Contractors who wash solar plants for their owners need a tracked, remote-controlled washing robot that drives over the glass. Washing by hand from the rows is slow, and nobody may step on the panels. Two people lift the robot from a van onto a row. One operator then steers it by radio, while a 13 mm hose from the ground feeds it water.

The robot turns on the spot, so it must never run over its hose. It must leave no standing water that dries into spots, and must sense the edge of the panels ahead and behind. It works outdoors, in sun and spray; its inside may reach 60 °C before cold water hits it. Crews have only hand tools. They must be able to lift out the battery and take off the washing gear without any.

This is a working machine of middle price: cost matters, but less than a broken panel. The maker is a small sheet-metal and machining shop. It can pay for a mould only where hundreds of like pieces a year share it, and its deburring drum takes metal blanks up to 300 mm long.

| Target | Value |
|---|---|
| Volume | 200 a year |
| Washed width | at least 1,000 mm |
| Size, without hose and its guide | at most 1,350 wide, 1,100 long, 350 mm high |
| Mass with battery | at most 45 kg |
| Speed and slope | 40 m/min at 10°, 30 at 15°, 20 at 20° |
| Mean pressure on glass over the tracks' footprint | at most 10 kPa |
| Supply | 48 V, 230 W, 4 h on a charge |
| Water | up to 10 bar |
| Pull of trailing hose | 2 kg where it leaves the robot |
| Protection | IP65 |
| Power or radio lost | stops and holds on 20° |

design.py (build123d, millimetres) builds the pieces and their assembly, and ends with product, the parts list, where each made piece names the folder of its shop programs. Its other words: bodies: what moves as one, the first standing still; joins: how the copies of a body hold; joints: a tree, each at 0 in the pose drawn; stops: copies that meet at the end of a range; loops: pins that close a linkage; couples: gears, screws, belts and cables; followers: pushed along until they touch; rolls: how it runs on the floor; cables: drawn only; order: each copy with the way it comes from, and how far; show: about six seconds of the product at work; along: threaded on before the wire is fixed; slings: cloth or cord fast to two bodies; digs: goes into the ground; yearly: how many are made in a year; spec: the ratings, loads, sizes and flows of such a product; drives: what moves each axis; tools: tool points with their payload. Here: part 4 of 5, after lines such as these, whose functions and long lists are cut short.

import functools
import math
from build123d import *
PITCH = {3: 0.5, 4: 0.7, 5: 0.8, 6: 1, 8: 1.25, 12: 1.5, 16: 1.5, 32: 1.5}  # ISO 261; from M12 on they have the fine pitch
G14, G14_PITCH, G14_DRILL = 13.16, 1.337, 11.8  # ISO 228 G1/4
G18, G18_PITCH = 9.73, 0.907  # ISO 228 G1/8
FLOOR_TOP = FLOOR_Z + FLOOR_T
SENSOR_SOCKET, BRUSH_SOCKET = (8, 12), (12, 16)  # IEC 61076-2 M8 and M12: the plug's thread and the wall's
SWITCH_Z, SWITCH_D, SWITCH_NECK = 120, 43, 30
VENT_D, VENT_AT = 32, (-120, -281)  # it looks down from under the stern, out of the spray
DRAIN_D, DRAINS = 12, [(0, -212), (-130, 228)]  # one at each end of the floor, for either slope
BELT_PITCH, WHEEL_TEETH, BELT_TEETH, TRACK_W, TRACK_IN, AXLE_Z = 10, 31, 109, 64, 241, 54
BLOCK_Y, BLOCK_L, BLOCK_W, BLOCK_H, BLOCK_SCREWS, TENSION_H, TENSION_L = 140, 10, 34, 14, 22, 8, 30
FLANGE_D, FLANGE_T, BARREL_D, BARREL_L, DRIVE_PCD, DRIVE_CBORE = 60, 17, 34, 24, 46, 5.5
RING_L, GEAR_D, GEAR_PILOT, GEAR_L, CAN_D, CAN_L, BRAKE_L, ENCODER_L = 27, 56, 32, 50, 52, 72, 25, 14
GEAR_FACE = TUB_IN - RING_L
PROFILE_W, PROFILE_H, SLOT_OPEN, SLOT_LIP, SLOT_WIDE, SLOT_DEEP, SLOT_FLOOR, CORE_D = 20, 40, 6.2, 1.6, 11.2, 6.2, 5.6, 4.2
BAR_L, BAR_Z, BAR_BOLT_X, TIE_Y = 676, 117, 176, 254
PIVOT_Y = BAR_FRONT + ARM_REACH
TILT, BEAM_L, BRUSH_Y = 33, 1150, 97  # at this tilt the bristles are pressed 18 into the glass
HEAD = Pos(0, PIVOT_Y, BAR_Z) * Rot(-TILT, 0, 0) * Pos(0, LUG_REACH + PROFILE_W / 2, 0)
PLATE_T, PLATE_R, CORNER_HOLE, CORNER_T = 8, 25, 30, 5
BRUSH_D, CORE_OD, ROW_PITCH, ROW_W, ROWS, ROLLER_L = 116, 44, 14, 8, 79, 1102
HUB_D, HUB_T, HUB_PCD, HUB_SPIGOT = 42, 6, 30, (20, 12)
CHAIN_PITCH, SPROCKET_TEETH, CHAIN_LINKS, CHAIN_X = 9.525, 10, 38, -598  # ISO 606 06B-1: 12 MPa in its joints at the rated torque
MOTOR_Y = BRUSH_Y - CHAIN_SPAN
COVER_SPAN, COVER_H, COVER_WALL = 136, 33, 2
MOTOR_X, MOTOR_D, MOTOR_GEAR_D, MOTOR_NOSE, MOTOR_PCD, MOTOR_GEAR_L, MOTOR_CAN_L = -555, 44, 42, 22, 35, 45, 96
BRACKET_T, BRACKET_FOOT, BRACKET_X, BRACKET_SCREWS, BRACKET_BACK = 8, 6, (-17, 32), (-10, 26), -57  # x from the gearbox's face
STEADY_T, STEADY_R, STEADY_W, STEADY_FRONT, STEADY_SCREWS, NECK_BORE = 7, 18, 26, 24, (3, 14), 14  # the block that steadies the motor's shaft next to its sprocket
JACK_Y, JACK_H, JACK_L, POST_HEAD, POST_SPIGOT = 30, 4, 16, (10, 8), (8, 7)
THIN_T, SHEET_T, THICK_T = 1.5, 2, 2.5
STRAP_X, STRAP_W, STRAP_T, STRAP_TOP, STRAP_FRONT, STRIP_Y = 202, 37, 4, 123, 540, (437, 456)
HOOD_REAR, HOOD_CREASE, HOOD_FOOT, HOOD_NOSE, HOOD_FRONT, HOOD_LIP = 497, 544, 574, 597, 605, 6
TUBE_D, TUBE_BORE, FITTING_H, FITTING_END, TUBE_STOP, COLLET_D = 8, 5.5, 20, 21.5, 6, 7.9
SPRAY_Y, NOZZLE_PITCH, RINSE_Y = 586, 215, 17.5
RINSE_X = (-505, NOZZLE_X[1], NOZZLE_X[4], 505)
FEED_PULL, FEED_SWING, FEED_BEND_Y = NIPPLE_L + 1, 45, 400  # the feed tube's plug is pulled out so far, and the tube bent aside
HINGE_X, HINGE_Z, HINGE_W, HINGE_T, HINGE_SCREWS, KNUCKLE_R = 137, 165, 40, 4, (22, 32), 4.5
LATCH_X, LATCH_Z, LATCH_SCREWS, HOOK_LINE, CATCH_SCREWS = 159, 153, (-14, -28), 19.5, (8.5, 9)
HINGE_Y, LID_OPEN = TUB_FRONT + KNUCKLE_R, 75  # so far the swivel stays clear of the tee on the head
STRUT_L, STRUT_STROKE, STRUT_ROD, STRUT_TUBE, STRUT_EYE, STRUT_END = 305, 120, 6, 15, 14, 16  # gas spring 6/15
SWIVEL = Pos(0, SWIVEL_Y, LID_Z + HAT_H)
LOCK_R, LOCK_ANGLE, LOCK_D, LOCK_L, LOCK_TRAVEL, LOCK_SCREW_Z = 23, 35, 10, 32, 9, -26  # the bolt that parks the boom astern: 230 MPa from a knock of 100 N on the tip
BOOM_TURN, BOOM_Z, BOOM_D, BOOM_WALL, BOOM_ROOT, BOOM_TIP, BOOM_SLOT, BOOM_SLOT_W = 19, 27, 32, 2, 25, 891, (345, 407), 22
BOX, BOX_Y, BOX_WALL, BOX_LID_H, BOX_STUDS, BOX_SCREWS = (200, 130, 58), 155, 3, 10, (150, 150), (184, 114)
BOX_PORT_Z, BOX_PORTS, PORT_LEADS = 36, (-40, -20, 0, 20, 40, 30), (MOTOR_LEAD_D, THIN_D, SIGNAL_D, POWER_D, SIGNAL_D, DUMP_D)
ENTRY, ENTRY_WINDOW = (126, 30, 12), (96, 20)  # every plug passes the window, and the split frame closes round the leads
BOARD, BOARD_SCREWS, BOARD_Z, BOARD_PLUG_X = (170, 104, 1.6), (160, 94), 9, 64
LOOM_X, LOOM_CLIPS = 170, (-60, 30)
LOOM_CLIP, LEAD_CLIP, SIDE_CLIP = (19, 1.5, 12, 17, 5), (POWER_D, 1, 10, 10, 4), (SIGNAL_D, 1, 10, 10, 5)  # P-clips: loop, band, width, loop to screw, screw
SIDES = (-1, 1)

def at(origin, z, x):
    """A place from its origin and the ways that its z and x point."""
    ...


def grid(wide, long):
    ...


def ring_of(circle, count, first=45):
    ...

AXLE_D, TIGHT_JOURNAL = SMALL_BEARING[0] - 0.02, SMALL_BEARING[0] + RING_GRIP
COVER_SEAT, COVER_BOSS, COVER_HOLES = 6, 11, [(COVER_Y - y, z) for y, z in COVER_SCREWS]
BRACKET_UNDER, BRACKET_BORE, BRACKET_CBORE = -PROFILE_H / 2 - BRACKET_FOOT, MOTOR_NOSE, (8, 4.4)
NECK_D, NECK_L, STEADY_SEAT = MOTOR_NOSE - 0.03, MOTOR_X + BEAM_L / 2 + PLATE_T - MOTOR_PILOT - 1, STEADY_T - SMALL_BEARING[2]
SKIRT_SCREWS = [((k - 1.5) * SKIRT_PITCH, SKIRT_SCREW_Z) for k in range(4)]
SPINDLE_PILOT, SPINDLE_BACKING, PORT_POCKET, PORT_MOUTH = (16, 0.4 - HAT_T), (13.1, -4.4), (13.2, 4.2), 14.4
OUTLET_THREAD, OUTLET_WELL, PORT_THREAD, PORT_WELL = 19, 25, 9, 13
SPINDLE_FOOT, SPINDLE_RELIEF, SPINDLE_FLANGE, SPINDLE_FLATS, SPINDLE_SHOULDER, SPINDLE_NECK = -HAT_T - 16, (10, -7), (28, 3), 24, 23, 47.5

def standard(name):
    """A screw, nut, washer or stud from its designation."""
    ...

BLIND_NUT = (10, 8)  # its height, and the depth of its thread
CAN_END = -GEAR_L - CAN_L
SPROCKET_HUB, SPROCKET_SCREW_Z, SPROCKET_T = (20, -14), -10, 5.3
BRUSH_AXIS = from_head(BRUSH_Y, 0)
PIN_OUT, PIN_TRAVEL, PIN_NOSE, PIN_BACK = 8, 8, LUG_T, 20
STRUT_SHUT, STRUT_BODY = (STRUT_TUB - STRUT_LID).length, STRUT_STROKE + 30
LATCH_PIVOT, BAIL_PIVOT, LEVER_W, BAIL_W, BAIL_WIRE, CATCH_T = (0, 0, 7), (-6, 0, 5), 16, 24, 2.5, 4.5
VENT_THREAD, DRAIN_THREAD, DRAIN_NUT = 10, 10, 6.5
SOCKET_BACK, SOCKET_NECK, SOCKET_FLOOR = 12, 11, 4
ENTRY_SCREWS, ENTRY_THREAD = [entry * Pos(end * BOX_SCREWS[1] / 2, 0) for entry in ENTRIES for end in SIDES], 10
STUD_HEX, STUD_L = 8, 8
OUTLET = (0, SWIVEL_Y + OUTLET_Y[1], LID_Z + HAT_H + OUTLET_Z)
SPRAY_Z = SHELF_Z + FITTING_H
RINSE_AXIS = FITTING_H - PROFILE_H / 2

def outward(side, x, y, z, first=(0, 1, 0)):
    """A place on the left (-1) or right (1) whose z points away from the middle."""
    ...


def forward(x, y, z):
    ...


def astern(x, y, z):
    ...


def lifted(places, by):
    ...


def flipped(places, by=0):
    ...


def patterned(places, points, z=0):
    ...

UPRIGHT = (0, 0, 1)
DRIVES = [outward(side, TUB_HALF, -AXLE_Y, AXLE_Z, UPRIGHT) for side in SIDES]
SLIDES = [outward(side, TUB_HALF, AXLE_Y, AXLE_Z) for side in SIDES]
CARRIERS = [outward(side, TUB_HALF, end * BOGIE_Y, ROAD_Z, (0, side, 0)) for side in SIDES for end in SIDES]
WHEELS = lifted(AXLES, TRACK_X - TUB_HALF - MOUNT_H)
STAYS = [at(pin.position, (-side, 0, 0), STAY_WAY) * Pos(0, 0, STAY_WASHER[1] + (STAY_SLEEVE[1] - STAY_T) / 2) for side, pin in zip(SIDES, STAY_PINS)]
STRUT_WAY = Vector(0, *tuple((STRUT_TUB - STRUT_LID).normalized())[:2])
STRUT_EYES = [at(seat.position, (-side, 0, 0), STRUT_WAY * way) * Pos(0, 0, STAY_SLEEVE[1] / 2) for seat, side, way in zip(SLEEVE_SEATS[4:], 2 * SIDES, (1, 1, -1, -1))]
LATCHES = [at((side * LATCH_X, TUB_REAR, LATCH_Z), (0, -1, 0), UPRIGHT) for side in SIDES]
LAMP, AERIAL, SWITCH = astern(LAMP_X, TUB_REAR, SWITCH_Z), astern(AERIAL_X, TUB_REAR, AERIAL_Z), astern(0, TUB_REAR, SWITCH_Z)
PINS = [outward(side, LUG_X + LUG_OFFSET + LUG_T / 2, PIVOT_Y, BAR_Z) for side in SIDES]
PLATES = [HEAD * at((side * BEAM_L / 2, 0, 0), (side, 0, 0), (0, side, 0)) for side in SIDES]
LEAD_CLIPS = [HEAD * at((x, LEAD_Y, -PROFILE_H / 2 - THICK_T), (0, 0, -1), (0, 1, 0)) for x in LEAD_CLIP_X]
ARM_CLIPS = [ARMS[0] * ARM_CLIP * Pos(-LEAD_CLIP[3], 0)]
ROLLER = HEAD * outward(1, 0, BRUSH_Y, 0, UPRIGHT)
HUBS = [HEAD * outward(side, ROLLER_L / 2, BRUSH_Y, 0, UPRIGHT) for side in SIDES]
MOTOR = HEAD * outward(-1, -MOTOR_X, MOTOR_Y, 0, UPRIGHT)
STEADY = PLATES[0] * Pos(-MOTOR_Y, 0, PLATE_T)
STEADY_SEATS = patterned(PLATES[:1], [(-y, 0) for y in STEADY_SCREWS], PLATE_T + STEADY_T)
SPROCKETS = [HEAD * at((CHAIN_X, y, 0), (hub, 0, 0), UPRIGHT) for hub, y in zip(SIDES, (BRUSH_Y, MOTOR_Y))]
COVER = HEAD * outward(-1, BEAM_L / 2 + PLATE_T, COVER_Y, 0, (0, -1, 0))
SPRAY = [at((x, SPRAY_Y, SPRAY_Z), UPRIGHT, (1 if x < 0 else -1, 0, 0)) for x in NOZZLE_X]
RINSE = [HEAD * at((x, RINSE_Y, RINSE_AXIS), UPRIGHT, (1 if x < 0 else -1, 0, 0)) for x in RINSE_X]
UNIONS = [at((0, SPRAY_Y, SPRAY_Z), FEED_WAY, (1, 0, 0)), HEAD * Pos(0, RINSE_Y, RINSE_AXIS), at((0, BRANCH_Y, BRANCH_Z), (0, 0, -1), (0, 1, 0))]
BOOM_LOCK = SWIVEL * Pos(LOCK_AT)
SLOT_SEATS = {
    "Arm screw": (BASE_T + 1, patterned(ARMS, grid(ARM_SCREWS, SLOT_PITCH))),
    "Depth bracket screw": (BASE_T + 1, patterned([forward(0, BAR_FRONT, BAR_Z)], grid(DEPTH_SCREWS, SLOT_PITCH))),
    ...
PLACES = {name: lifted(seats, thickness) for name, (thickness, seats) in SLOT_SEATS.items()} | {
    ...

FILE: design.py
    "Bristles": [outward(1, 0, *BRUSH_AXIS, UPRIGHT)],
    "Driven brush shaft": HUBS[:1],
    "Idle brush shaft": HUBS[1:],
    "Roller screw": patterned(HUBS, ring_of(HUB_PCD, 3, 60), HUB_T),
    "Motor bracket": [HEAD * Pos(MOTOR_X, 0, 0)],
    **{name: [MOTOR] for name in ("Brush gearbox", "Brush motor", "Brush motor shaft")},
    "Motor bracket washer": lifted(SLOT_SEATS["Motor bracket screw"][1], BRACKET_FOOT),
    "Bearing block": [STEADY],
    **{f"Motor bearing {ring}": lifted([STEADY], STEADY_SEAT) for ring in ("inner", "outer")},
    "Bearing block washer": STEADY_SEATS,
    "Bearing block screw": lifted(STEADY_SEATS, 1),
    "Jack post": [PLATES[0] * Pos(-JACK_Y, 0, PLATE_T)],
    "Jack screw": [HEAD * forward(-BEAM_L / 2 - PLATE_T - JACK_H, STEADY_FRONT + JACK_L, 0)],
    "Brush motor screw": patterned([MOTOR], ring_of(MOTOR_PCD, 4), BRACKET_T - BRACKET_CBORE[1]),
    "Sprocket": SPROCKETS,
    "Sprocket screw": [sprocket * at((-AXLE_D / 2 - 5, 0, SPROCKET_SCREW_Z), (-1, 0, 0), (0, 1, 0)) for sprocket in SPROCKETS],
    "Chain": [HEAD * outward(1, CHAIN_X, MOTOR_Y, 0)],
    "Chain cover": [COVER],
    "Wear strip": [COVER * Pos(0, COVER_WALL - PLATE_R, -CHAIN_X - BEAM_L / 2 - PLATE_T)],
    "Chain cover screw": patterned([COVER], COVER_HOLES, COVER_SEAT),
    "Motor cover": [HEAD],
    "Motor cover washer": lifted(SLOT_SEATS["Motor cover screw"][1], THIN_T),
    "Rinse rail": lifted([HEAD], -PROFILE_H / 2 - THICK_T),
    "Lead clip": LEAD_CLIPS + ARM_CLIPS,
    "Arm clip screw": patterned(ARM_CLIPS, [(LEAD_CLIP[3], 0)], 2 * LEAD_CLIP[1]),
    "Lead clip screw": patterned(LEAD_CLIPS, [(LEAD_CLIP[3], 0)], 2 * LEAD_CLIP[1]),
    "Lead clip nut": flipped(patterned(LEAD_CLIPS, [(LEAD_CLIP[3], 0)]), -THICK_T),
    "Hood carrier": [Location()],
    "Strap washer": lifted(SLOT_SEATS["Carrier strap screw"][1], STRAP_T),
    "Hood": [Location()],
    "Skirt": [astern(0, HOOD_FRONT - THIN_T, 0)],
    "Skirt strip": [astern(0, HOOD_FRONT - THIN_T - SHEET_T, 0)],
    "Skirt screw": [forward(x, HOOD_FRONT, z) for x, z in SKIRT_SCREWS],
    "Skirt nut": [astern(x, HOOD_FRONT - THIN_T - 2 * SHEET_T, z) for x, z in SKIRT_SCREWS],
    # water
    **{name: SPRAY[1:-1] + RINSE[1:-1] for name in ("Nozzle tee", "Nozzle tee stud")},
    **{name: SPRAY[::5] + RINSE[::3] for name in ("Nozzle elbow", "Nozzle elbow stud")},
    **{name: UNIONS for name in ("Union tee", "Union tee collars")},
    "Nozzle": lifted(SPRAY, -FITTING_H - THIN_T),
    "Rinse nozzle": [HEAD * Pos(x, RINSE_Y, -PROFILE_H / 2 - THICK_T) for x in RINSE_X],
    "Short spray tube": [Pos(side * NOZZLE_PITCH / 4, SPRAY_Y, SPRAY_Z) for side in SIDES],
    "Long spray tube": [Pos(k * NOZZLE_PITCH, SPRAY_Y, SPRAY_Z) for k in (-2, -1, 1, 2)],
    "Inner rinse tube": [HEAD * Pos(side * RINSE_X[2] / 2, RINSE_Y, RINSE_AXIS) for side in SIDES],
    "Outer rinse tube": [HEAD * Pos(side * (RINSE_X[2] + RINSE_X[3]) / 2, RINSE_Y, RINSE_AXIS) for side in SIDES],
    **{name: [Location()] for name in ("Feed tube", "Hood hose", "Rinse hose")},
}

FASTENERS = {name: designation for designation, names in {
    "ISO4762 M4x12": ["Chain cover screw", "Brush motor screw", "Skirt screw"],
    "ISO4762 M4x14": ["Box lid screw"],
    f"ISO4762 M4x{JACK_L}": ["Jack screw"],
    "ISO4762 M4x20": ["Entry screw"],
    "ISO4762 M5x8": ["Sensor bracket screw", "Motor cover screw"],
    "ISO4762 M5x10": ["Corner screw", "Squeegee bracket screw", "Hat screw", "Carrier strap screw"],
    "ISO4762 M5x12": ["Arm screw", "Depth bracket screw", "Lug screw", "Stop bracket screw", "Block screw", "Carrier screw", "Rear bracket screw", "Motor bracket screw"],
    "ISO4762 M5x14": ["Handle screw", "Bearing block screw"],
    "ISO4762 M5x16": ["Side clip screw"],
    "ISO4762 M5x20": ["Tie screw"],
    "ISO4762 M5x30": ["Long handle screw"],
    "ISO4762 M5x55": ["Drive screw"],
    "ISO4762 M6x12": ["Hub screw"],
    "ISO4762 M6x20": ["Slide screw"],
    "ISO4762 M8x25": ["Stub screw"],
    "ISO7380 M4x6": ["Catch screw"],
    "ISO7380 M4x8": ["Latch screw"],
    "ISO7380 M4x10": ["Wall leaf screw", "Lid leaf screw"],
    "ISO7380 M4x12": ["Lead clip screw"],
    "ISO7380 M4x14": ["Blade screw"],
    "ISO7380 M5x8": ["Rinse rail screw"],
    "ISO7380 M5x25": ["Crossbar bolt"],
    "ISO7380 M5x35": ["Strut screw"],
    "ISO7380 M5x40": ["Boom bolt"],
    "ISO10642 M5x20": ["End plate screw"],
    "ISO7045 M3x6": ["Board screw"],
    "TAPPING 2.9x9.5": ["Sensor box screw"],
    "ISO4017 M5x16": ["Roller screw"],
    f"ISO4017 M5x{TENSION_L}": ["Tension screw"],
    "ISO4017 M6x30": ["Stop screw"],
    "ISO4026 M4x5": ["Sprocket screw"],
    "ISO4026 M5x10": ["Axle set screw"],
    "ISO4035 M5": ["Tension nut"],
    "ISO4032 M6": ["Stop nut"],
    "ISO10511 M3": ["Sensor nut", "Resistor nut"],
    "ISO10511 M4": ["Blade nut", "Skirt nut", "Lead clip nut"],
    "ISO10511 M5": ["Corner nut", "Boom nut", "Floor nut", "Stay nut", "Side clip nut"],
    "ISO7089 M5": ["Tie washer", "Strap washer", "Sensor bracket washer", "Motor cover washer", "Motor bracket washer", "Bearing block washer",
                   "Arm washer", "Depth bracket washer", "Lug washer", "Stop bracket washer"],
    "ISO7089 M6": ["Slide washer"],
    "CLINCH M4": ["Wall hinge nut", "Lid nut"],
    "CLINCH M5": ["Side plate nut", "Crossbar nut", "Stiffener nut"],
    "CLINCH M6": ["Tray nut"],
    "STUD M3x10": ["Front sensor stud", "Rear sensor stud", "Resistor stud"],
    "STUD M5x14": ["Floor stud"],
    "STUD M5x16": ["Stay stud"],
    "STUD M5x30": ["Strut stud"],
}.items() for name in names}


def copies(name, piece=None):
    """The copies of a piece, each in its place."""
    piece = standard(FASTENERS[name]) if piece is None else piece
    return [place * piece for place in PLACES[name]]


# ---------------------------------------------------------------- names, steps and entries of the product

def every(*names):
    return [f"{name}-{k + 1}" for name in names for k in range(len(PLACES[name]))]


def some(name, *numbers):
    return [f"{name}-{k}" for k in numbers]


def spot(place, point=(0, 0, 0)):
    return [round(v, 4) for v in (place * Pos(*point)).position]


def way_of(place, way=(0, 0, 1)):
    return [round(b - a, 6) + 0.0 for a, b in zip(place.position, (place * Pos(*way)).position)]


def put(name, travel=30, way=(0, 0, 1), only=None, along=()):
    """Steps that bring the copies of a piece in, each from the way given in its own coordinates; along: the other parts of its unit."""
    steps = {}
    for k in only or range(1, len(PLACES[name]) + 1):
        steps.setdefault(tuple(way_of(PLACES[name][k - 1], way)), []).extend(f"{n}-{k}" for n in (name, *along))
    return [{"put": names, "from": list(start), "travel": travel} for start, names in steps.items()]


def put_inside(name, travel, then, way=(0, 0, 1), only=None):
    """As put, for what has first to come down into the tub or up into the lid."""
    return [{"put": step["put"], "path": [[travel * v for v in step["from"]], [0, 0, then]]} for step in put(name, travel, way, only)]


def bring(names, start, travel):
    return [{"put": names if isinstance(names, list) else [names], "from": list(start), "travel": travel}]


def built(name, steps, start, travel):
    """A group that is put together aside and then brought in."""
    return [{"group": name, "steps": steps}, *bring("@" + name, start, travel)]


def first(*names):
    return [{"put": list(names)}]


def laid(how, *names):
    return [{"put": list(names), "in_place": how}]


def made(material, finish, *names, **more):
    return {name: {"folder": name.lower().replace(" ", "_"), "material": material, "finish": finish, **more} for name in names}


def bought(name, material, finish, grams, *threads, **more):
    return {"bought": name, "material": material, "finish": finish, "grams": grams, **({"threads": list(threads)} if threads else {}), **more}


def thread(male, d, start, end, pitch=None):
    return {"male": male, "d": d, "pitch": pitch or PITCH[d], "from": list(start), "to": list(end)}


def hinge(name, on, place, axis=(1, 0, 0), **more):
    return {"name": name, "type": "hinge", "on": on, "moves": name, "at": spot(place), "axis": list(axis), **more}


def lead(diameter, *points, finish="black rubber"):
    """A cable through points (x, y, z, direction), which lie on the frame unless a body is named first."""
    return {"d": diameter, "finish": finish, "through": [[p[0], list(p[1:4]), list(p[4])] if isinstance(p[0], str) else ["frame", list(p[:3]), list(p[3])] for p in points]}


BACK, ASIDE = (0, 0, -1), (1, 0, 0)
TOP, BELOW, AHEAD, BEHIND, LEFT, RIGHT = (0, 0, 1), (0, 0, -1), (0, 1, 0), (0, -1, 0), (-1, 0, 0), (1, 0, 0)
HAND = ("left", "right")
HEAD_UP = way_of(HEAD)
SHEET, PLATE, STAINLESS = "aluminium 5052-H32", "aluminium 6061-T6", "stainless steel 304"
GRAPHITE, WHITE, ORANGE = "#46464c paint", "#f1f1f3 paint", "#ee8f1c"
TRACK_MOTOR = "planetary gear motor 56 mm, DC 48 V 80 W at 5800 rpm, 45:1, 129 rpm, 5 N m, keyed hollow output 12, with spring-applied brake and Hall encoder"
BRUSH_MOTOR = "planetary gear motor 42 mm, rare-earth DC 48 V 150 W at 6500 rpm, 26:1, 250 rpm, 5 N m, IP65, keyed shaft 12 x 57"
TRACK_BELT = "timing belt T10, 64 wide, endless, 1090 long, 109 teeth, with K10 V-guide and diamond tread"
ROLLER_BRUSH = "roller brush 116 x 1100, nylon tufts on a 44 aluminium core with tapped end plugs"
SPRING_PIN = "index plunger M16x1.5 with pull ring and rest position, pin 10, travel 8, stainless"
GAS_SPRING = f"gas spring {STRUT_ROD}/{STRUT_TUBE} with eyes, stroke {STRUT_STROKE}, length {STRUT_L}, 90 N, damped, stainless"
LID_HINGE = "torque hinge 40 x 44, 4 N m, for M4, black zinc"
LATCH = "toggle latch 60 x 24, wire bail, concealed M4 fixing, stainless, 500 N"
ISOLATOR = "rotary isolator switch, two poles, 60 V 25 A, IP66, panel hole 30"
FRONT_PLUG, REAR_PLUG = (f"{shape} plug M8, four poles, 30 V 4 A, IP67, with coupling screw" for shape in ("angled", "straight"))
BRUSH_PLUG, POWER_PLUG = "angled plug M12, T-coded, 63 V 12 A, IP67, with coupling screw", "keyed latching battery plug, two poles, 60 V 30 A, IP65"
ENCLOSURE = "flanged enclosure 200 x 130 x 68, IP67, with gasket and two windows for cable entry frames"
NOZZLE_TEE, NOZZLE_ELBOW, UNION_TEE = (f"push-in {kind}, 8 mm tube, for water, 10 bar" for kind in ("branch tee G1/8 with thread sealant", "elbow G1/8 with thread sealant", "union tee"))
STUD_THREAD = thread(True, G18, (0, 0, -FITTING_H), (0, 0, -FITTING_H - STUD_L), G18_PITCH)
SOCKET_THREADS = {size: (thread(True, size[1], (0, 0, 0), (0, 0, SOCKET_NECK)), thread(False, size[0], (0, 0, SOCKET_NECK), (0, 0, SOCKET_FLOOR), 1)) for size in (SENSOR_SOCKET, BRUSH_SOCKET)}
PLUG_THREAD = {size: thread(True, size[0], (0, 0, SOCKET_NECK), (0, 0, SOCKET_FLOOR + 1), 1) for size in (SENSOR_SOCKET, BRUSH_SOCKET)}
SLOT_NUT = bought("hammer nut for profile 20, slot 6, M5, stainless", STAINLESS, "stainless steel", 1, thread(False, 5, (0, 0, 1.3), (0, 0, -3.1)))

PIECES = {
    **made(SHEET, GRAPHITE, "Floor", "Side plate", "Battery tray", "Battery bar", "Front sensor bracket", "Rear sensor bracket", "Rear sensor foot", "Squeegee bracket", "Motor cover", "Rinse rail"),
    **made(SHEET, WHITE, "Lid", "Lid front", "Lid back", "Lid stiffener", "Hood", "Hood carrier", "Skirt strip", "Squeegee rail", "Blade strip"),
    **made(STAINLESS, GRAPHITE, "Swivel hat"),
    **made(STAINLESS, "stainless steel", "Lid stay"),
    **made(PLATE, GRAPHITE, "Pivot arm", "Pivot lug", "Depth bracket", "Stop bracket", "Left end plate", "Right end plate", "Motor bracket", "Swivel sleeve", "Boom"),
    **made("brass C360", GRAPHITE, "Outlet block", threads=[thread(False, 12, (0, 0, -PORT_POCKET[1]), (0, 0, -OUTLET_THREAD))]),
    **made(PLATE, "#262628 paint", "Wheel carrier", "Idler slide", "Tension block", "Drive housing"),
    **made(PLATE, "aluminium", "Motor ring", "Boom stub"),
    **made(PLATE, ORANGE + " paint", "Handle"),
    **made("aluminium 6063-T6", GRAPHITE, "Crossbar", "Cross tie", "Beam"),
    **made("stainless steel 303", "stainless steel", "Axle", "Drive shaft", "Driven brush shaft", "Idle brush shaft"),
    **made("stainless steel 303", "stainless steel", "Spindle", threads=[thread(True, 12, (0, 0, SPINDLE_RELIEF[1]), (0, 0, SPINDLE_FOOT))]),
    **made("brass C360", "brass", "Swivel cap"),
    **made("PBT-GF30", "#e4e4e2 plastic", "Drive wheel", "Idler wheel"),
    **made("acetal (POM)", "#e4e4e2 plastic", "Road wheel"),
    **made("PA12", "#46464c plastic", "Chain cover", "Sensor box"),
    **made("PA6", "black plastic", "Short spray tube", "Long spray tube", "Inner rinse tube", "Outer rinse tube"),
    **made("rubber EPDM", "#ecebe8 plastic", "Skirt", "Blade"),
    **made("foam", "black rubber", "Lid gasket", "Battery pad"),
    **made("FR4", "green", "Control board"),
    **made(PLATE, "aluminium", "Wheel sleeve", "Bearing block"),
    **made("stainless steel 303", "stainless steel", "Jack post"),
    **made("stainless steel 420", "stainless steel", "Boom lock pin"),
    **{name: {"bought": designation, "material": STAINLESS, "finish": "stainless steel"} for name, designation in FASTENERS.items()},
    **{name: {"bought": FASTENERS[name], "material": STAINLESS, "finish": coat}
       for name, coat in (("Rear sensor stud", GRAPHITE), ("Stay stud", WHITE), ("Strut stud", WHITE), ("Side clip screw", "blackened steel"), ("Strut screw", "blackened steel"))},
    **{f"{use} bearing {ring}": {"bought": f"BEARING {size} 2RS", "material": "stainless steel 420", "finish": "stainless steel"}
       for use, size in (("Wheel", 6901), ("Brush", 6901), ("Motor", 6901), ("Drive", 6902), ("Swivel", 6804)) for ring in ("inner", "outer")},
    "Crossbar slot nut": SLOT_NUT,
    "Beam slot nut": SLOT_NUT,
    "Slide nut": bought("blind self-clinching nut M6 with closed end, stainless", STAINLESS, "stainless steel", 3, thread(False, 6, (0, 0, -0.9), (0, 0, BLIND_NUT[1]))),
    "Wheel spacer": bought("spacer sleeve 12.2 x 16 x 50, stainless", STAINLESS, "stainless steel", 33),
    "Wear strip": bought("self-adhesive UHMW-PE wear strip 16 x 0.8, 110 long", "UHMW-PE", "white plastic", 1.3),
    "Hub washer": bought("large washer ISO7093 M6, 18 x 1.6, stainless", STAINLESS, "stainless steel", 2.8),
    "Penny washer": bought("penny washer 5.3 x 20 x 2, stainless", STAINLESS, "stainless steel", 4.6),
    "Stay washer": bought("large washer DIN9021 5.3 x 15 x 1.2, stainless", STAINLESS, "stainless steel", 1.5),
    "Stay sleeve": bought("spacer sleeve 5.3 x 8 x 3.5, stainless", STAINLESS, "stainless steel", 0.8),
    "Strut spacer": bought("spacer sleeve 5.3 x 12 x 12, stainless", STAINLESS, "stainless steel", 8.6),
    "Gas spring": bought(GAS_SPRING, "stainless steel 316", "stainless steel", 75),
    "Gas spring rod": bought(GAS_SPRING, "stainless steel 316", "stainless steel", 40),
    "Crossbar spacer": bought("spacer sleeve 5.3 x 10 x 7, black anodised", PLATE, GRAPHITE, 1.1),
    "Slot cover": bought("cover strip for profile slot 6, 50 long", "PP", "#46464c plastic", 0.5, flexible=True),
    "Track belt": bought(TRACK_BELT, "rubber", "#2c2c2e plastic", 580, flexible=True),
    "Track tread": bought(TRACK_BELT, "rubber", "#3a3a3c plastic", 80, flexible=True),
    "Shaft seal": bought("rotary shaft seal 17 x 30 x 7, type A, nbr", "rubber NBR", "black rubber", 7.4),
    "Shaft circlip": bought("shaft circlip DIN 471 15 x 1, groove 14.3 x 1.1", "stainless spring steel 301", "stainless steel", 0.7, flexible=True),
    "Spindle circlip": bought("shaft circlip DIN 471 20 x 1.2, groove 19 x 1.3", "stainless spring steel 301", "stainless steel", 1.3, flexible=True),
    "Cap ring": bought("snap ring for bore 47, groove 49.5 x 1.85", "stainless spring steel 301", "stainless steel", 6, flexible=True),
    "Wheel key": bought("parallel key DIN6885 A 5 x 5 x 40, stainless", "stainless steel 316", "stainless steel", 7.6),
    "Small key": bought("parallel key DIN6885 A 4 x 4 x 16, stainless", "stainless steel 316", "stainless steel", 1.9),
    "Track gearbox": bought(TRACK_MOTOR, "steel and zinc", "steel", 650, *[thread(False, 5, (x, y, 0), (x, y, -12)) for x, y in ring_of(DRIVE_PCD, 4)]),
    "Track output": bought(TRACK_MOTOR, "steel C45", "steel", 60),
    "Track motor": bought(TRACK_MOTOR, "zinc steel", "black paint", 720),
    "Track brake": bought(TRACK_MOTOR, "steel", "zinc steel", 220),
    "Track encoder": bought(TRACK_MOTOR, "PA6", "black plastic", 30),
    "Brush gearbox": bought(BRUSH_MOTOR, "stainless steel", "stainless steel", 460, *[thread(False, 4, (x, y, 0), (x, y, -10)) for x, y in ring_of(MOTOR_PCD, 4)]),
    "Brush motor": bought(BRUSH_MOTOR, "steel", "black paint", 760),
    "Brush motor shaft": bought(BRUSH_MOTOR, "stainless steel 420", "stainless steel", 50),
    "Sprocket": bought("sprocket 06B-1, 10 teeth, bore 12, keyway 4, stainless", STAINLESS, "stainless steel", 38, thread(False, 4, (-SPROCKET_HUB[0] / 2, 0, SPROCKET_SCREW_Z), (-6, 0, SPROCKET_SCREW_Z))),
    "Chain": bought("roller chain 06B-1, simplex, 38 pitches, hardened and nickel-plated, packed with waterproof grease", "hardened steel, nickel-plated", "nickel", 148),
    "Roller core": bought(ROLLER_BRUSH, PLATE, "#8c8c90 paint", 920, *[thread(False, 5, (x, y, end * ROLLER_L / 2), (x, y, end * (ROLLER_L / 2 - 14))) for end in SIDES for x, y in ring_of(HUB_PCD, 3, 60)]),
    "Bristles": bought(ROLLER_BRUSH, "nylon bristles", "#dcdcdc plastic", 1500, flexible=True),
    "Corner bracket": bought("corner bracket 40 x 40 for profile 20, die-cast", "aluminium A380", GRAPHITE, 22),
    "Crossbar cap": bought("end cap for profile 20 x 40", "PA6", "#46464c plastic", 2),
    "Pivot bush": bought("flanged plain bush 10 x 12 x 12, polymer", "acetal (POM)", "#46464c plastic", 1),
    "Spring pin body": bought(SPRING_PIN, "stainless steel 303", "stainless steel", 30, thread(True, 16, (0, 0, 0), (0, 0, -PIN_NOSE))),
    "Spring pin": bought(SPRING_PIN, "hardened stainless steel 420", "stainless steel", 22),
    **{name: bought("knurled thumb screw M4 x 10, with collar, head 16 x 9.5, stainless", "stainless steel 303", "stainless steel", 8, thread(True, 4, (0, 0, 0), (0, 0, -10)))
       for name in ("Lock screw", "Arm clip screw")},
    "Wall leaf": bought(LID_HINGE, "zinc", GRAPHITE, 30),
    "Lid leaf": bought(LID_HINGE, "zinc", GRAPHITE, 26),
    "Latch base": bought(LATCH, STAINLESS, "stainless steel", 8, *[thread(False, 4, (x, 0, 0), (x, 0, 5)) for x in LATCH_SCREWS]),
    "Latch lever": bought(LATCH, STAINLESS, "stainless steel", 8),
    "Latch bail": bought(LATCH, STAINLESS, "stainless steel", 3.5),
    "Latch catch": bought("hooked catch for toggle latch 60, concealed M4 fixing, stainless", STAINLESS, "stainless steel", 11,
                          *[thread(False, 4, (CATCH_SCREWS[0], side * CATCH_SCREWS[1] / 2, 0), (CATCH_SCREWS[0], side * CATCH_SCREWS[1] / 2, CATCH_T)) for side in SIDES]),
    "Knob": bought("lobed knob 34, M6x20 stainless stud", "PA6-GF30", "#303033 plastic", 18, thread(True, 6, (0, 0, 0), (0, 0, -20))),
    "Battery knob": bought("lobed knob 32, M6x12 stainless stud", "PA6-GF30", "#303033 plastic", 14, thread(True, 6, (0, 0, 0), (0, 0, -12))),
    "Cable entry": bought("split cable entry frame 126 x 30 with gasket and six slit grommets, for leads with plugs, IP66", "PA6", "black plastic", 42),
    "Entry plug": bought("blanking plug for a 5 mm grommet", "rubber EPDM", "black rubber", 0.4),
    "Brake resistor": bought("wire-wound resistor 8.2 ohm 50 W in an aluminium case, potted, with lead, IP65", "aluminium 6063-T6", "aluminium", 32),
    "Vent": bought("membrane vent M32x1.5 with sealing ring, IP67, 16 l/min at 1.2 kPa, bursts at 25 kPa", "PBT-GF30", "black plastic", 14, thread(True, VENT_D, (0, 0, 0), (0, 0, -VENT_THREAD))),
    "Vent nut": bought("panel nut M32x1.5", "PA6", "black plastic", 3, thread(False, VENT_D, (0, 0, 0), (0, 0, 4))),
    "Drain": bought("one-way enclosure drain M12x1.5 with sealing ring, IP66, stainless", "stainless steel 316", "stainless steel", 13, thread(True, DRAIN_D, (0, 0, 0), (0, 0, -DRAIN_THREAD))),
    "Drain nut": bought("castellated panel nut M12x1.5 for enclosure drain", "PA6", "black plastic", 1, thread(False, DRAIN_D, (0, 0, 0), (0, 0, DRAIN_NUT))),
    "Panel nut": bought("panel nut M12x1.5", "PA6", "black plastic", 1, thread(False, 12, (0, 0, 0), (0, 0, 4))),
    "Brush socket nut": bought("panel nut M16x1.5", "PA6", "black plastic", 1.5, thread(False, BRUSH_SOCKET[1], (0, 0, 0), (0, 0, 4))),
    "Cable clip": bought("nylon P-clip 19 mm, 12 wide, M5, black", "PA6", "black plastic", 2),
    "Lead clip": bought("nylon P-clip 6.4 mm, 10 wide, M4, black", "PA6", "black plastic", 0.6),
    "Side clip": bought("nylon P-clip 4 mm, 10 wide, M5, black", "PA6", "black plastic", 0.5),
    "Sensor socket": bought("panel socket M8, four poles, female, rear mounting, 30 V 4 A, IP67", "brass", "nickel", 12, *SOCKET_THREADS[SENSOR_SOCKET]),
    "Brush socket": bought("panel socket M12, T-coded, female, rear mounting, 63 V 12 A, IP67", "brass", "nickel", 22, *SOCKET_THREADS[BRUSH_SOCKET]),
    "Front sensor plug": bought(FRONT_PLUG, "TPU", "black plastic", 5, PLUG_THREAD[SENSOR_SOCKET]),
    "Front plug contacts": bought(FRONT_PLUG, "brass", "brass", 2),
    "Rear sensor plug": bought(REAR_PLUG, "TPU", "black plastic", 5, PLUG_THREAD[SENSOR_SOCKET]),
    "Rear plug contacts": bought(REAR_PLUG, "brass", "brass", 2),
    "Brush plug": bought(BRUSH_PLUG, "TPU", "black plastic", 11, PLUG_THREAD[BRUSH_SOCKET]),
    "Brush plug contacts": bought(BRUSH_PLUG, "brass", "brass", 3),
    "Lamp": bought("LED indicator lamp 12 mm, red, 12 V 20 mA, IP67", "PC", "#d02018 plastic", 6, thread(True, 12, (0, 0, 0), (0, 0, -22))),
    "Aerial": bought("right-angled whip aerial 2.4 GHz, M12 stud, IP67", "ASA", "black plastic", 18, thread(True, 12, (0, 0, 0), (0, 0, -10))),
    "Main switch": bought(ISOLATOR, "PA6-GF30 V0", "#303033 plastic", 60, thread(True, SWITCH_NECK, (0, 0, 0), (0, 0, -12), 1.5)),
    "Switch knob": bought(ISOLATOR, "PA6-GF30 V0", "#303033 plastic", 10),
    "Switch nut": bought("panel nut M30x1.5", "PA6", "black plastic", 3, thread(False, SWITCH_NECK, (0, 0, 0), (0, 0, 4), 1.5)),
    "Edge sensor": bought("ultrasonic distance sensor 3.3 V 15 mA, 30 to 1000 mm, IP67", "ASA", "black plastic", 25),
    "Battery": bought("lithium battery 48 V 30 Ah, IP65, with two carrying handles, protection board, thermistor and 20 A fuse", "lithium cells in ABS V0", "#2f4f86 plastic", 8000),
    "Battery plug": bought(POWER_PLUG, "PA6 V0", "#e0b020 plastic", 8),
    "Battery contact": bought(POWER_PLUG, "brass", "brass", 3),
    "Control box": bought(ENCLOSURE, "ABS V0", "#b8babc plastic", 250, *[thread(False, 3, (x, y, BOARD_Z), (x, y, BOARD_Z - 6)) for x, y in grid(*BOARD_SCREWS)],
                          *[thread(False, 4, (x, y, BOX[2]), (x, y, BOX[2] - 11)) for x, y in grid(*BOX_SCREWS)], *[thread(False, 4, spot(p), spot(p, (0, 0, -ENTRY_THREAD))) for p in ENTRY_SCREWS]),
    "Control box lid": bought("lid with gasket for enclosure 200 x 130, IP67", "ABS V0", "#b8babc plastic", 100),
    **{name: {"bought": "ORING 10x2", "material": "rubber EPDM"} for name in ("O-ring", "Port O-ring")},
    "Outlet fitting": bought("quick coupler DN5 G1/4 with sealing ring, straight through, for water, 20 bar", "brass", "nickel", 35, thread(True, G14, (0, 0, 0), (0, 0, -7), G14_PITCH)),
    "Feed plug": bought("plug for quick coupler DN5 with barb for 8 x 5.5 tube", "brass", "nickel", 6),
    "Feed ferrule": bought("crimp ferrule for 8 mm tube", "brass", "nickel", 1.5),
    "Hose barb": bought("hose barb fitting G1/4 with sealing ring, hose 8 mm, straight, brass", "brass", "nickel", 22, thread(True, G14, (0, 0, 0), (0, 0, -8), G14_PITCH)),
    "Boom cap": bought("rubber end grommet for tube 32 x 2, bore 13.5", "rubber EPDM", "#46464c plastic", 8),
    "Hose ferrule": bought("crimp ferrule for 13 mm hose", "aluminium 1050-H14", ORANGE + " paint", 2),
    "Supply hose": bought("braided water hose 13 x 8, 20 bar", "PVC, soft", ORANGE + " plastic", 100, flexible=True),
    **{name: bought("polyurethane tube 8 x 5.5, 10 bar", "TPU", "black plastic", grams, flexible=True) for name, grams in (("Feed tube", 4.5), ("Hood hose", 6), ("Rinse hose", 4))},
    "Nozzle tee": bought(NOZZLE_TEE, "PBT-GF30", "black plastic", 7),
    "Nozzle tee stud": bought(NOZZLE_TEE, "brass", "nickel", 12, STUD_THREAD),
    "Nozzle elbow": bought(NOZZLE_ELBOW, "PBT-GF30", "black plastic", 5),
    "Nozzle elbow stud": bought(NOZZLE_ELBOW, "brass", "nickel", 11, STUD_THREAD),
    "Union tee": bought(UNION_TEE, "PBT-GF30", "black plastic", 9),
    "Union tee collars": bought(UNION_TEE, "brass", "nickel", 3),
    "Nozzle": bought("flat fan nozzle G1/8 female, 130 degrees, 1.2 l/min at 3 bar", "acetal (POM)", "white plastic", 2, thread(False, G18, (0, 0, 0), (0, 0, -7.5), G18_PITCH)),
    "Rinse nozzle": bought("deflector fan nozzle G1/8 female, turned 75 degrees, 130 degrees wide, 1.2 l/min at 3 bar", "acetal (POM)", "white plastic", 2, thread(False, G18, (0, 0, 0), (0, 0, -7.5), G18_PITCH)),
}

FREE_WHEELS = [f"{hand} road wheel {k}" for hand in HAND for k in (1, 2, 3, 4)] + [f"{hand} idler" for hand in HAND]
WHEEL_NAMES = every("Road wheel", "Idler wheel")
LATCH_AXIS = way_of(LATCHES[0], AHEAD)
STAY_PIN = ("Penny washer", "Stay sleeve", "Stay washer", "Stay nut")
UNCOUPLED = {"feed.slide": FEED_PULL, "feed.turn": FEED_SWING}

BODIES = {
    "frame": ["Floor-1"],
    **{f"{hand} track": [f"{name}-{k}" for name in ("Drive wheel", "Drive shaft", "Track output", "Shaft circlip", "Wheel key", "Small key")]
       + some("Drive bearing inner", 2 * k - 1, 2 * k) + [f"Hub washer-{10 + k}", f"Hub screw-{10 + k}"] for k, hand in enumerate(HAND, 1)},
    **{name: [wheel, f"Wheel sleeve-{k}", *some("Wheel bearing outer", 2 * k - 1, 2 * k)] for k, (name, wheel) in enumerate(zip(FREE_WHEELS, WHEEL_NAMES), 1)},
    "head": every("Beam", "Beam slot nut", "Pivot lug", "Spring pin body", "Stop bracket", "Corner bracket", "Left end plate", "Right end plate", "End plate screw", "Corner nut",
                  "Brush bearing outer", "Motor bracket", "Brush gearbox", "Brush motor", "Brush motor screw", "Chain", "Chain cover", "Chain cover screw", "Motor cover", "Motor cover washer",
                  "Rinse rail", "Hood carrier", "Hood", "Skirt", "Skirt strip", "Skirt screw", "Skirt nut", "Nozzle tee", "Nozzle tee stud", "Nozzle elbow", "Nozzle elbow stud", "Nozzle",
                  "Short spray tube", "Long spray tube", "Inner rinse tube", "Outer rinse tube", "Hood hose", "Rinse hose", "Strap washer", "Lead clip screw", "Lead clip nut",
                  "Motor bracket washer", "Bearing block", "Bearing block washer", "Bearing block screw", "Motor bearing outer", "Jack post", "Jack screw", "Wear strip", "Rinse nozzle",
                  "Union tee", "Union tee collars", "Lug washer", "Stop bracket washer", *list(SLOT_SEATS)[3:]) + some("Lead clip", 1, 2),
    **{f"{hand} pin": [f"Spring pin-{k}"] for k, hand in enumerate(HAND, 1)},
    "brush": every("Roller core", "Bristles", "Driven brush shaft", "Idle brush shaft", "Roller screw", "Brush bearing inner") + ["Sprocket-1", "Sprocket screw-1", "Small key-3", "Hub washer-13", "Hub screw-13"],
    "brush motor": ["Brush motor shaft-1", "Motor bearing inner-1", "Sprocket-2", "Sprocket screw-2", "Small key-4"],
    "lid": every("Lid", "Lid front", "Lid back", "Lid stiffener", "Stiffener nut", "Lid nut", "Lid leaf", "Lid leaf screw", "Latch catch", "Catch screw", "Swivel hat", "Hat screw", "Outlet block", "Outlet fitting",
                 "Spindle", "Swivel bearing inner", "Spindle circlip", "O-ring", "Port O-ring", "Stay stud", "Strut stud")
           + some("Strut spacer", 1, 2) + [copy for name in STAY_PIN for copy in some(name, 1, 2, 5, 6)],
    **{f"{hand} stay": [f"Lid stay-{k}"] for k, hand in enumerate(HAND, 1)},
    **{f"{hand} {part}": [f"{piece}-{k}"] for k, hand in enumerate(HAND, 1) for part, piece in (("gas spring", "Gas spring"), ("rod", "Gas spring rod"))},
    "feed": every("Feed plug", "Feed ferrule", "Feed tube"),
    "boom": every("Swivel sleeve", "Swivel bearing outer", "Swivel cap", "Cap ring", "Hose barb", "Hose ferrule", "Supply hose", "Boom stub", "Stub screw", "Boom", "Boom cap", "Boom bolt", "Boom nut"),
    **{f"{hand} {part}": [f"Latch {piece}-{k}"] for k, hand in enumerate(HAND, 1) for part, piece in (("latch", "lever"), ("bail", "bail"))},
    "boom lock": ["Boom lock pin-1", "Lock screw-1"],
    "main switch": ["Switch knob-1"],
}

JOINTS = [
    *[hinge(f"{hand} track", "frame", place) for hand, place in zip(HAND, PLACES["Drive wheel"])],
    *[hinge(name, "frame", place) for name, place in zip(FREE_WHEELS, WHEELS)],
    hinge("head", "frame", Pos(0, PIVOT_Y, BAR_Z), range=[0, 75], holds_by="hand", after=UNCOUPLED),  # it is lifted by hand, with the feed tube uncoupled, and falls back onto the depth stop
    hinge("brush", "head", ROLLER),
    hinge("brush motor", "head", MOTOR),
    *[{"name": f"{hand} pin", "type": "slide", "on": "head", "moves": f"{hand} pin", "at": spot(place), "axis": way_of(place), "range": [0, PIN_TRAVEL]} for hand, place in zip(HAND, PINS)],
    # Lid and parked boom weigh 8.3 N m on the hinges, and 26.7 with 2 kg of hose at the tip. The gas springs lift 19 (2 x 116 N at 82), and the hinges' friction holds 8 either way:
    # the lid falls from no angle with the hose on, rises damped to its stop without, and is shut with 35 N once the right stay is lifted out of its notch
    hinge("lid", "frame", Pos(0, HINGE_Y, HINGE_Z), LEFT, range=[0, LID_OPEN], holds_by=["Wall leaf-1", "Lid leaf-1"],
          after={"boom": -BOOM_TURN, "boom lock": LOCK_TRAVEL, **UNCOUPLED, **{f"{hand} {part}": turn for hand in HAND for part, turn in (("latch", 90), ("bail", 115))}}),
    *[hinge(f"{hand} stay", "lid", place) for hand, place in zip(HAND, STAYS)],
    *[joint for hand, eye in zip(HAND, STRUT_EYES) for joint in (
        hinge(f"{hand} gas spring", "lid", eye),
        {"name": f"{hand} rod", "type": "slide", "on": f"{hand} gas spring", "moves": f"{hand} rod", "at": spot(eye, (STRUT_BODY, 0, 0)), "axis": list(STRUT_WAY),
         "range": [STRUT_L - STRUT_STROKE - STRUT_SHUT, STRUT_L - STRUT_SHUT]})],
    # The feed tube's plug is pulled out of its coupler, and hangs aside on the tube; the coupler's balls hold it in
    {"name": "feed", "type": "turn-slide", "on": "lid", "moves": "feed", "at": [0, FEED_BEND_Y, OUTLET[2]], "axis": list(AHEAD), "about": list(TOP),
     "range": {"slide": [0, FEED_PULL], "turn": [0, FEED_SWING]}, "after": {"feed.slide": FEED_PULL}, "comes_out": True, "holds_by": ["Feed plug-1", "Outlet fitting-1"]},
    hinge("boom", "lid", SWIVEL, TOP),
    {"name": "boom lock", "type": "slide", "on": "lid", "moves": "boom lock", "at": spot(BOOM_LOCK), "axis": list(TOP), "range": [0, LOCK_TRAVEL], "after": {"boom": -BOOM_TURN},
     "holds_by": ["Lock screw-1", "Outlet block-1"]},
    *[joint for hand, latch in zip(HAND, LATCHES) for joint in (
        hinge(f"{hand} latch", "frame", latch * Pos(*LATCH_PIVOT), LATCH_AXIS, range=[0, 130]),
        hinge(f"{hand} bail", f"{hand} latch", latch * Pos(*BAIL_PIVOT), [-v for v in LATCH_AXIS], range=[0, 150]))],
    hinge("main switch", "frame", SWITCH, BEHIND, range=[0, 90], holds_by=["Main switch-1", "Switch knob-1"]),
]


def joined(names, others, how):
    """Each of names with the copy of others that falls to it, in their order."""
    return [[name, others[k * len(others) // len(names)], how] for k, name in enumerate(names)]


JOINS = [
    # Watertight TIG seams along the floor's edges and round the lid's ends, dressed flat under the gasket; seams round the feet; spot welds under the tray, the stiffener and the hood
    *joined(every("Rear sensor foot"), every("Rear sensor bracket"), "weld"),
    *joined(every("Side plate", "Battery tray"), ["Floor-1"], "weld"), ["Lid stiffener-1", "Lid-1", "weld"], ["Hood carrier-1", "Hood-1", "weld"],
    *joined(every("Lid front", "Lid back"), ["Lid-1"], "weld"),
    *joined(every("Side plate nut"), every("Side plate"), "press"), *joined(every("Slide nut"), every("Side plate"), "press"),
    *joined(every("Crossbar nut", "Wall hinge nut", "Floor stud", "Resistor stud"), ["Floor-1"], "press"), *joined(every("Tray nut"), ["Battery tray-1"], "press"),
    *joined(every("Stiffener nut"), ["Lid stiffener-1"], "press"), *joined(every("Lid nut"), ["Lid front-1"], "press"), *joined(every("Stay stud", "Strut stud"), ["Lid-1"], "press"),
    *joined(every("Front sensor stud"), every("Front sensor bracket"), "press"), *joined(every("Rear sensor stud"), every("Rear sensor bracket"), "press"),
    *[["Lid gasket-1", rim, "glue"] for rim in every("Floor", "Side plate")], ["Battery pad-1", "Battery bar-1", "glue"], ["Wear strip-1", "Chain cover-1", "glue"],
    ["Battery plug-1", "Battery-1", "press"],  # it is pushed in, and its own latch holds it
    *joined(every("Axle")[:8], every("Wheel carrier"), "press"), *joined(every("Axle")[8:], every("Idler slide"), "press"),
    *joined(every("Wheel sleeve"), WHEEL_NAMES, "press"), *joined(every("Wheel bearing outer"), every("Wheel sleeve"), "press"),
    *joined(every("Drive bearing inner"), every("Drive shaft"), "press"), *joined(every("Drive bearing outer"), every("Drive housing"), "press"),
    *joined(every("Shaft seal"), every("Drive housing"), "press"),
    ["Brush bearing inner-1", "Driven brush shaft-1", "press"], ["Brush bearing outer-2", "Right end plate-1", "press"],
    ["Motor bearing outer-1", "Bearing block-1", "press"], ["Jack post-1", "Left end plate-1", "press"], ["Entry plug-1", "Cable entry-1", "press"],
    ["Motor bearing inner-1", "Brush motor shaft-1", "glue"],  # retaining compound, so that nothing is pressed against the gearbox
    *joined(every("Swivel bearing inner"), ["Spindle-1"], "press"), *joined(every("Swivel bearing outer", "Swivel cap"), ["Swivel sleeve-1"], "press"),
    *joined(every("Crossbar cap"), ["Crossbar-1"], "press"), *joined(every("Slot cover"), ["Crossbar-1"], "snap"), *joined(every("Pivot bush"), every("Pivot arm"), "press"),
    ["Boom cap-1", "Boom-1", "press"], ["Supply hose-1", "Hose barb-1", "press"], ["Hose ferrule-1", "Supply hose-1", "crimp"],
    ["Feed tube-1", "Feed plug-1", "press"], ["Feed ferrule-1", "Feed tube-1", "crimp"],
]
SPRAY_LINE = ["Nozzle elbow-1", "Long spray tube-1", "Nozzle tee-1", "Long spray tube-2", "Nozzle tee-2", "Short spray tube-1", "Union tee-1",
              "Short spray tube-2", "Nozzle tee-3", "Long spray tube-3", "Nozzle tee-4", "Long spray tube-4", "Nozzle elbow-2"]
RINSE_LINE = ["Nozzle elbow-3", "Outer rinse tube-1", "Nozzle tee-5", "Inner rinse tube-1", "Union tee-2", "Inner rinse tube-2", "Nozzle tee-6", "Outer rinse tube-2", "Nozzle elbow-4"]
for run in (SPRAY_LINE, RINSE_LINE, ["Union tee-1", "Hood hose-1", "Union tee-3", "Rinse hose-1", "Union tee-2"], ["Feed tube-1", "Union tee-3"]):
    JOINS += [[a, b, "press"] for a, b in zip(run, run[1:])]  # each fitting grips its tube by a toothed collet and seals it by an O-ring


def whole_fitting(copy):
    name, _, number = copy.rpartition("-")
    return [copy] + [f"{name} {part}-{number}" for part in ("stud", "collars") if f"{name} {part}" in PLACES]


def pushed_together(line):
    return first(*whole_fitting(line[0])) + [step for copy in line[1:] for step in bring(whole_fitting(copy), RIGHT, 30)]


def bearing(use, number, way, travel=20):
    return put(f"{use} bearing outer", travel, way, [number], [f"{use} bearing inner"])


def axle_steps(mount, axles):
    return first(mount) + put("Axle", only=axles)


def wheel_steps(k):
    """A free wheel gets its sleeve and its bearings, each pressed in by its outer ring, and slides onto its axle."""
    return [*built(f"wheel {k}", [*first(WHEEL_NAMES[k - 1]), *put("Wheel sleeve", 70, only=[k]), *bearing("Wheel", 2 * k - 1, BACK), *put("Wheel spacer", 65, only=[k]), *bearing("Wheel", 2 * k, TOP)],
                   way_of(WHEELS[k - 1]), 75),
            *put("Hub washer", 10, only=[k]), *put("Hub screw", 20, only=[k])]


# Screws without a lock nut, except the two thumb screws, and the spindle, go in with threadlocker, and those that pierce the tub with sealant; the drive housings are bedded on sealant; neither is drawn
TUB_STEPS = [
    *first("Floor-1"), *put_inside("Crossbar nut", 20, 100), *put_inside("Wall hinge nut", 20, 50), *put("Floor stud", 15, BACK), *put("Resistor stud", 15, BACK),
    *built("tray", first("Battery tray-1") + put("Tray nut", 140), TOP, 170),
    *[step for k, side in enumerate(SIDES, 1) for step in built(f"side {k}", [
        *first(f"Side plate-{k}"), *put("Side plate nut", 8, only=range(9 * k - 8, 9 * k + 1)), *put("Slide nut", 8, only=range(4 * k - 3, 4 * k + 1))], (side, 0, 0), 30)],
    *put("Vent", 15), {"put": ["Vent nut-1"], "path": [[0, 0, 15], [0, 30, 100]]}, *put("Drain", 15), *put("Drain nut", 15), *put("Brake resistor", 15), *put("Resistor nut", 15),
    *bring(every("Squeegee bracket"), BEHIND, 30), *put_inside("Squeegee bracket screw", 25, 100),
    *[step for k in (1, 2, 3, 4) for step in built(f"carrier {k}", axle_steps(f"Wheel carrier-{k}", [2 * k - 1, 2 * k]) + put("Axle set screw", 15, only=[2 * k - 1, 2 * k]), way_of(CARRIERS[k - 1]), 30)],
    *put("Carrier screw", 30), *put("Tension block"), *put("Block screw", 20), *put("Side clip screw", 20), *put("Side clip", 15), *put("Side clip nut", 15),
]
# The shaft is pressed into the wheel-side bearing while a tube through the open barrel backs its inner ring.
# Then the shaft's end stands on the anvil, and a flat sleeve presses the motor-side bearing home by both its rings
DRIVE_STEPS = [step for k, drive in enumerate(DRIVES, 1) for step in (
    *built(f"drive {k}", [*first(f"Drive housing-{k}"), *bearing("Drive", 2 * k, TOP), *put("Drive shaft", 80, only=[k]), *bearing("Drive", 2 * k - 1, BACK, 40),
                          *put("Shaft circlip", 35, BACK, [k]), *put("Shaft seal", 80, only=[k]), *put("Small key", 10, ASIDE, [k]), *put("Wheel key", 10, ASIDE, [k])], way_of(drive), 70),
    *put("Motor ring", 60, BACK, [k]),
    {"put": [f"Track {part}-{k}" for part in ("gearbox", "output", "motor", "brake", "encoder")], "path": [way_of(drive, (0, 0, -30)), [0, 0, 160]]},
    *put("Drive screw", 60, only=range(4 * k - 3, 4 * k + 1)))]
WHEEL_STEPS = [
    *[step for k in range(1, 9) for step in wheel_steps(k)], *put("Drive wheel", 75), *put("Hub washer", 10, only=[11, 12]), *put("Hub screw", 20, only=[11, 12]),
    *[step for k in (1, 2) for step in built(f"idler {k}", axle_steps(f"Idler slide-{k}", [8 + k]) + wheel_steps(8 + k), way_of(SLIDES[k - 1]), 30)],
    *put("Slide washer", 85), *put("Slide screw", 100),
    *[step for k in (1, 2) for step in laid("wound", f"Track belt-{k}", f"Track tread-{k}")],  # each belt is looped over its wheels with the idler slid back
    *put("Tension nut", 10), *put("Tension screw", 35),  # then the slide's screws are tightened through the idler's web
]

FRONT_STEPS = [
    *put("Sensor socket", 20, BACK), *put("Brush socket", 20, BACK), *put("Lamp"), *put("Aerial", 15), *put("Panel nut", 25), *put("Brush socket nut", 15),
    *put("Front sensor plug", 15, along=["Front plug contacts"]), *put("Brush plug", 15, along=["Brush plug contacts"]), *put("Main switch", 50, along=["Switch knob"]), *put("Switch nut", 45),
    *put("Latch base", along=["Latch lever", "Latch bail"]), *put_inside("Latch screw", 25, 80),
    *put("Cross tie", 80), *put("Tie washer", 10), *put("Tie screw"),
    *built("crossbar", [*first("Crossbar-1"), *bring(every("Crossbar slot nut"), RIGHT, BAR_L + 10), *put("Crossbar cap", 10), *put("Crossbar spacer", 10)], AHEAD, 30),
    *put("Crossbar bolt", 35), *put("Slot cover", 10),
    *[step for k in (1, 2) for step in built(f"arm {k}", first(f"Pivot arm-{k}") + put("Pivot bush", 15, only=[k]), AHEAD, 30)], *put("Arm washer", 10), *put("Arm screw", 20),
    *put("Lead clip", 15, only=[3]), *put("Arm clip screw", 15),
    *built("depth stop", [*first("Depth bracket-1"), *put("Stop nut", 10), *put("Stop screw", 35)], AHEAD, 50), *put("Depth bracket washer", 10), *put("Depth bracket screw", 15),
    *[step for k in (1, 2) for studs in [range(4 * k - 3, 4 * k + 1)] for step in built(f"front sensor {k}", [
        *first(f"Front sensor bracket-{k}"), *put("Front sensor stud", 15, BACK, studs), *put("Edge sensor", 20, BACK, [k]), *put("Sensor nut", 10, only=studs),
        *put("Sensor box", 35, BACK, [k]), *put("Sensor box screw", 15, only=studs)], TOP, 70)],
    *put("Sensor bracket washer", 10), *put("Sensor bracket screw", 15),
    *[step for k in (1, 2) for step in built(f"rear bracket {k}", [
        *first(f"Rear sensor bracket-{k}"), *put("Rear sensor foot", 10, BACK, [k]), *put("Rear sensor stud", 15, BACK, [2 * k - 1, 2 * k])], (SIDES[k - 1], 0, 0), 30)],
    *put("Rear bracket screw", 15), *put("Rear sensor plug", 15, along=["Rear plug contacts"]), *put("Edge sensor", 30, BACK, [3, 4]), *put("Sensor nut", 10, only=range(9, 13)),
]
ELECTRIC_STEPS = [
    *built("controls", [*first("Control box-1"), *put("Control board", 60), *put("Board screw", 15), *put("Cable entry", 12), *put("Entry screw", 25), *put("Entry plug", 15)], TOP, 160),
    *put("Cable clip", 160), *put("Floor nut", 160), *put("Control box lid", 20), *put("Box lid screw", 20), *put("Battery", 160), *bring(every("Battery plug", "Battery contact"), RIGHT, 22),
    *built("battery clamp", first("Battery bar-1") + put("Battery pad", 10, BACK), TOP, 30), *put("Battery knob"), *put("Lid gasket"),
]
LID_STEPS = [
    {"group": "lid", "steps": [
        *first("Lid-1"), *put("Lid stiffener", 50, BACK), *put("Stiffener nut", 40), *built("lid front", first("Lid front-1") + put("Lid nut", 20), AHEAD, 20), *put("Lid back", 20, AHEAD),
        *put("Latch catch", 15), *put_inside("Catch screw", 25, -50),
        *put("Stay stud", 20, BACK), *put("Strut stud", 35, BACK), *put("Penny washer", 35, only=[1, 2, 5, 6]), *put("Lid stay", 20), *put("Penny washer", 10, BACK, [3, 4]),
        *[step for name in STAY_PIN[1:] for step in put(name, 20, only=[1, 2, 3, 4])], *put("Strut spacer", 35, only=[1, 2]), *put("Gas spring", 25, along=["Gas spring rod"]),
        *put("Strut spacer", 10, BACK, [3, 4]), *put("Penny washer", 10, BACK, [7, 8]), *[step for name in STAY_PIN[1:] for step in put(name, 20, only=[5, 6, 7, 8])],
        *built("swivel", [
            *first("Swivel hat-1"), *built("spindle", first("Spindle-1") + put("Port O-ring", 20, BACK), TOP, 25), *put("Outlet block", 45, BACK), *put("Outlet fitting", 15),
            *put("Boom lock pin", 40, BACK), *put("Lock screw", 15),
            *built("sleeve", [*first("Swivel sleeve-1"), *bearing("Swivel", 1, BACK), *bearing("Swivel", 2, TOP), *put("Boom stub", 15), *put("Stub screw", 75)], TOP, 70),
            *put("Spindle circlip", 20), *put("O-ring", 20), *put("Swivel cap", 25), *put("Cap ring", 40), *put("Hose barb", 15)], TOP, 30),
        *put("Hat screw", 15)]},
    {"put": ["@lid"], "path": [[0, 6, 0], [0, 0, 130]], "aside": {bail: [0, 0, 3] for bail in every("Latch bail")}},  # the latches are open meanwhile
    *bring(every("Wall leaf", "Lid leaf"), AHEAD, 20), *put("Wall leaf screw", 15), *put("Lid leaf screw", 15),
    # The lower ends of the stays and the gas springs go onto their screws with the lid open
    *put("Handle"), *put("Handle screw", 40), *put("Long handle screw", 50), *put("Strut screw", 40),
]
HEAD_STEPS = [
    *built("head", [
        *first("Beam-1"), *bring(every("Beam slot nut"), RIGHT, BEAM_L + 10), *put("Pivot lug"), *put("Lug washer", 10), *put("Lug screw", 20),
        *put("Stop bracket", 30, BEHIND), *put("Stop bracket washer", 10), *put("Stop bracket screw", 20),
        *built("brush drive", [*first("Motor bracket-1"), *put("Brush gearbox", 65, BACK, along=["Brush motor", "Brush motor shaft"]), *put("Brush motor screw", 25)], way_of(HEAD, BEHIND), 30),
        *put("Motor bracket washer", 10), *put("Motor bracket screw", 15),  # they are tightened last, when the bearing block has set the motor's place
        *put("Corner bracket", 30, AHEAD), *put("Corner screw", 15), *put("Rinse rail", 20, BACK), *put("Rinse rail screw", 15),
        *put("Lead clip", 15, only=[1, 2]), *put("Lead clip screw", 15), *put("Lead clip nut", 10),
        *built("rinse line", pushed_together(RINSE_LINE), HEAD_UP, 60), *put("Rinse nozzle", 15, BACK),
        *built("right plate", first("Right end plate-1") + bearing("Brush", 2, BACK), RIGHT, 30), *put("End plate screw", only=[4, 5, 6]), *put("Corner nut", 10, only=[2]),
        *built("roller", [*first("Roller core-1", "Bristles-1"), *put("Driven brush shaft", 20), *put("Idle brush shaft", 20), *put("Roller screw", 25), *bearing("Brush", 1, TOP, 35)], LEFT, 10),
        *built("left plate", [*first("Left end plate-1"), *put("Jack post", 15), *put("Jack screw", 20)], LEFT, 45), *put("End plate screw", only=[1, 2, 3]), *put("Corner nut", 10, only=[1]),
        *built("bearing block", first("Bearing block-1") + bearing("Motor", 1, TOP), LEFT, 60), *put("Bearing block washer", 10), *put("Bearing block screw", 20),
        *put("Hub washer", 10, only=[13]), *put("Hub screw", 20, only=[13]), *put("Small key", 10, ASIDE, [3, 4]), *bring(every("Sprocket"), LEFT, 30), *put("Sprocket screw", 10), *laid("wound", "Chain-1"),
        *built("chain cover", first("Chain cover-1") + put("Wear strip", 30, BACK), LEFT, 40), *put("Chain cover screw", 45), *put("Motor cover", 60), *put("Motor cover washer", 10), *put("Motor cover screw", 15),
        *built("hood", [*first("Hood-1"), *put("Hood carrier", 30, BACK), *built("spray line", pushed_together(SPRAY_LINE), TOP, 30), *put("Nozzle", 12, BACK),
                        *put("Skirt", 60, BEHIND), *put("Skirt strip", 30, BEHIND), *put("Skirt screw", 15), *put("Skirt nut", 10)], TOP, 120),
        *put("Strap washer", 10), *put("Carrier strap screw", 15), *laid("threaded", "Rinse hose-1"), *bring(whole_fitting("Union tee-3"), TOP, 20), *laid("threaded", "Hood hose-1")], AHEAD, 80),
    *put("Spring pin body", 25, along=["Spring pin"]), *put("Feed plug"), *put("Feed ferrule", 15), *laid("threaded", "Feed tube-1"),
]
LAST_STEPS = [
    *built("squeegee", [*first("Squeegee rail-1"), *put("Blade", 20), *put("Blade strip", 20), *put("Blade screw", 20), *put("Blade nut", 10)], BEHIND, 30), *put("Knob"),
    *put("Boom", 70, ASIDE), *put("Boom bolt", 45), *put("Boom nut", 10), *put("Boom cap", 20), *put("Hose ferrule"), *laid("threaded", "Supply hose-1"),
]

LOOM_SPREAD, PORT_Z = 3.7, FLOOR_TOP + BOX_PORT_Z
ENCODER_X, MOTOR_TOP = GEAR_FACE + CAN_END - BRAKE_L - ENCODER_L / 2, AXLE_Z + 28
LEAD_Z = -PROFILE_H / 2 - THICK_T - LEAD_CLIP[1] - LEAD_CLIP[0] / 2


def to_board(side, port):
    """Through the entry frame of the control box and down to its plug on the board."""
    y, inward_way = BOX_Y + BOX_PORTS[port], (-side, 0, 0)
    return [(side * (BOX[0] / 2 + ENTRY[2] + 6), y, PORT_Z, inward_way), (side * (BOX[0] / 2 - 12), y, PORT_Z, inward_way), (side * BOARD_PLUG_X, y, FLOOR_TOP + BOARD_Z + BOARD[2], BELOW)]


def in_loom(side, lane):
    """Forward through the two clips on the floor, and on to the port of that number."""
    x, z = LOOM_X + SIDES[lane // 2] * LOOM_SPREAD, FLOOR_TOP + LOOM_CLIP[1] + LOOM_CLIP[0] / 2 - SIDES[lane % 2] * LOOM_SPREAD
    return [(side * x, LOOM_CLIPS[0] - 8, z, AHEAD), (side * x, LOOM_CLIPS[1] + 8, z, AHEAD), (side * (x - 4), BOX_Y + BOX_PORTS[lane] - 40, (z + PORT_Z) / 2, (-0.2 * side, 1, 0.4)), *to_board(side, lane)]


def on_head(x, y, z, way):
    return ("head", *spot(HEAD, (x, y, z)), way_of(HEAD, way))


def leaving(place, point, way):
    return (*spot(place, point), way_of(place, way))


def through_clip(place, clip, way):
    """Through the loop of a P-clip, along that way of its own."""
    return [leaving(place, Vector(way) * (end * clip[2] / 2) + (0, 0, clip[1] + clip[0] / 2), way) for end in SIDES]
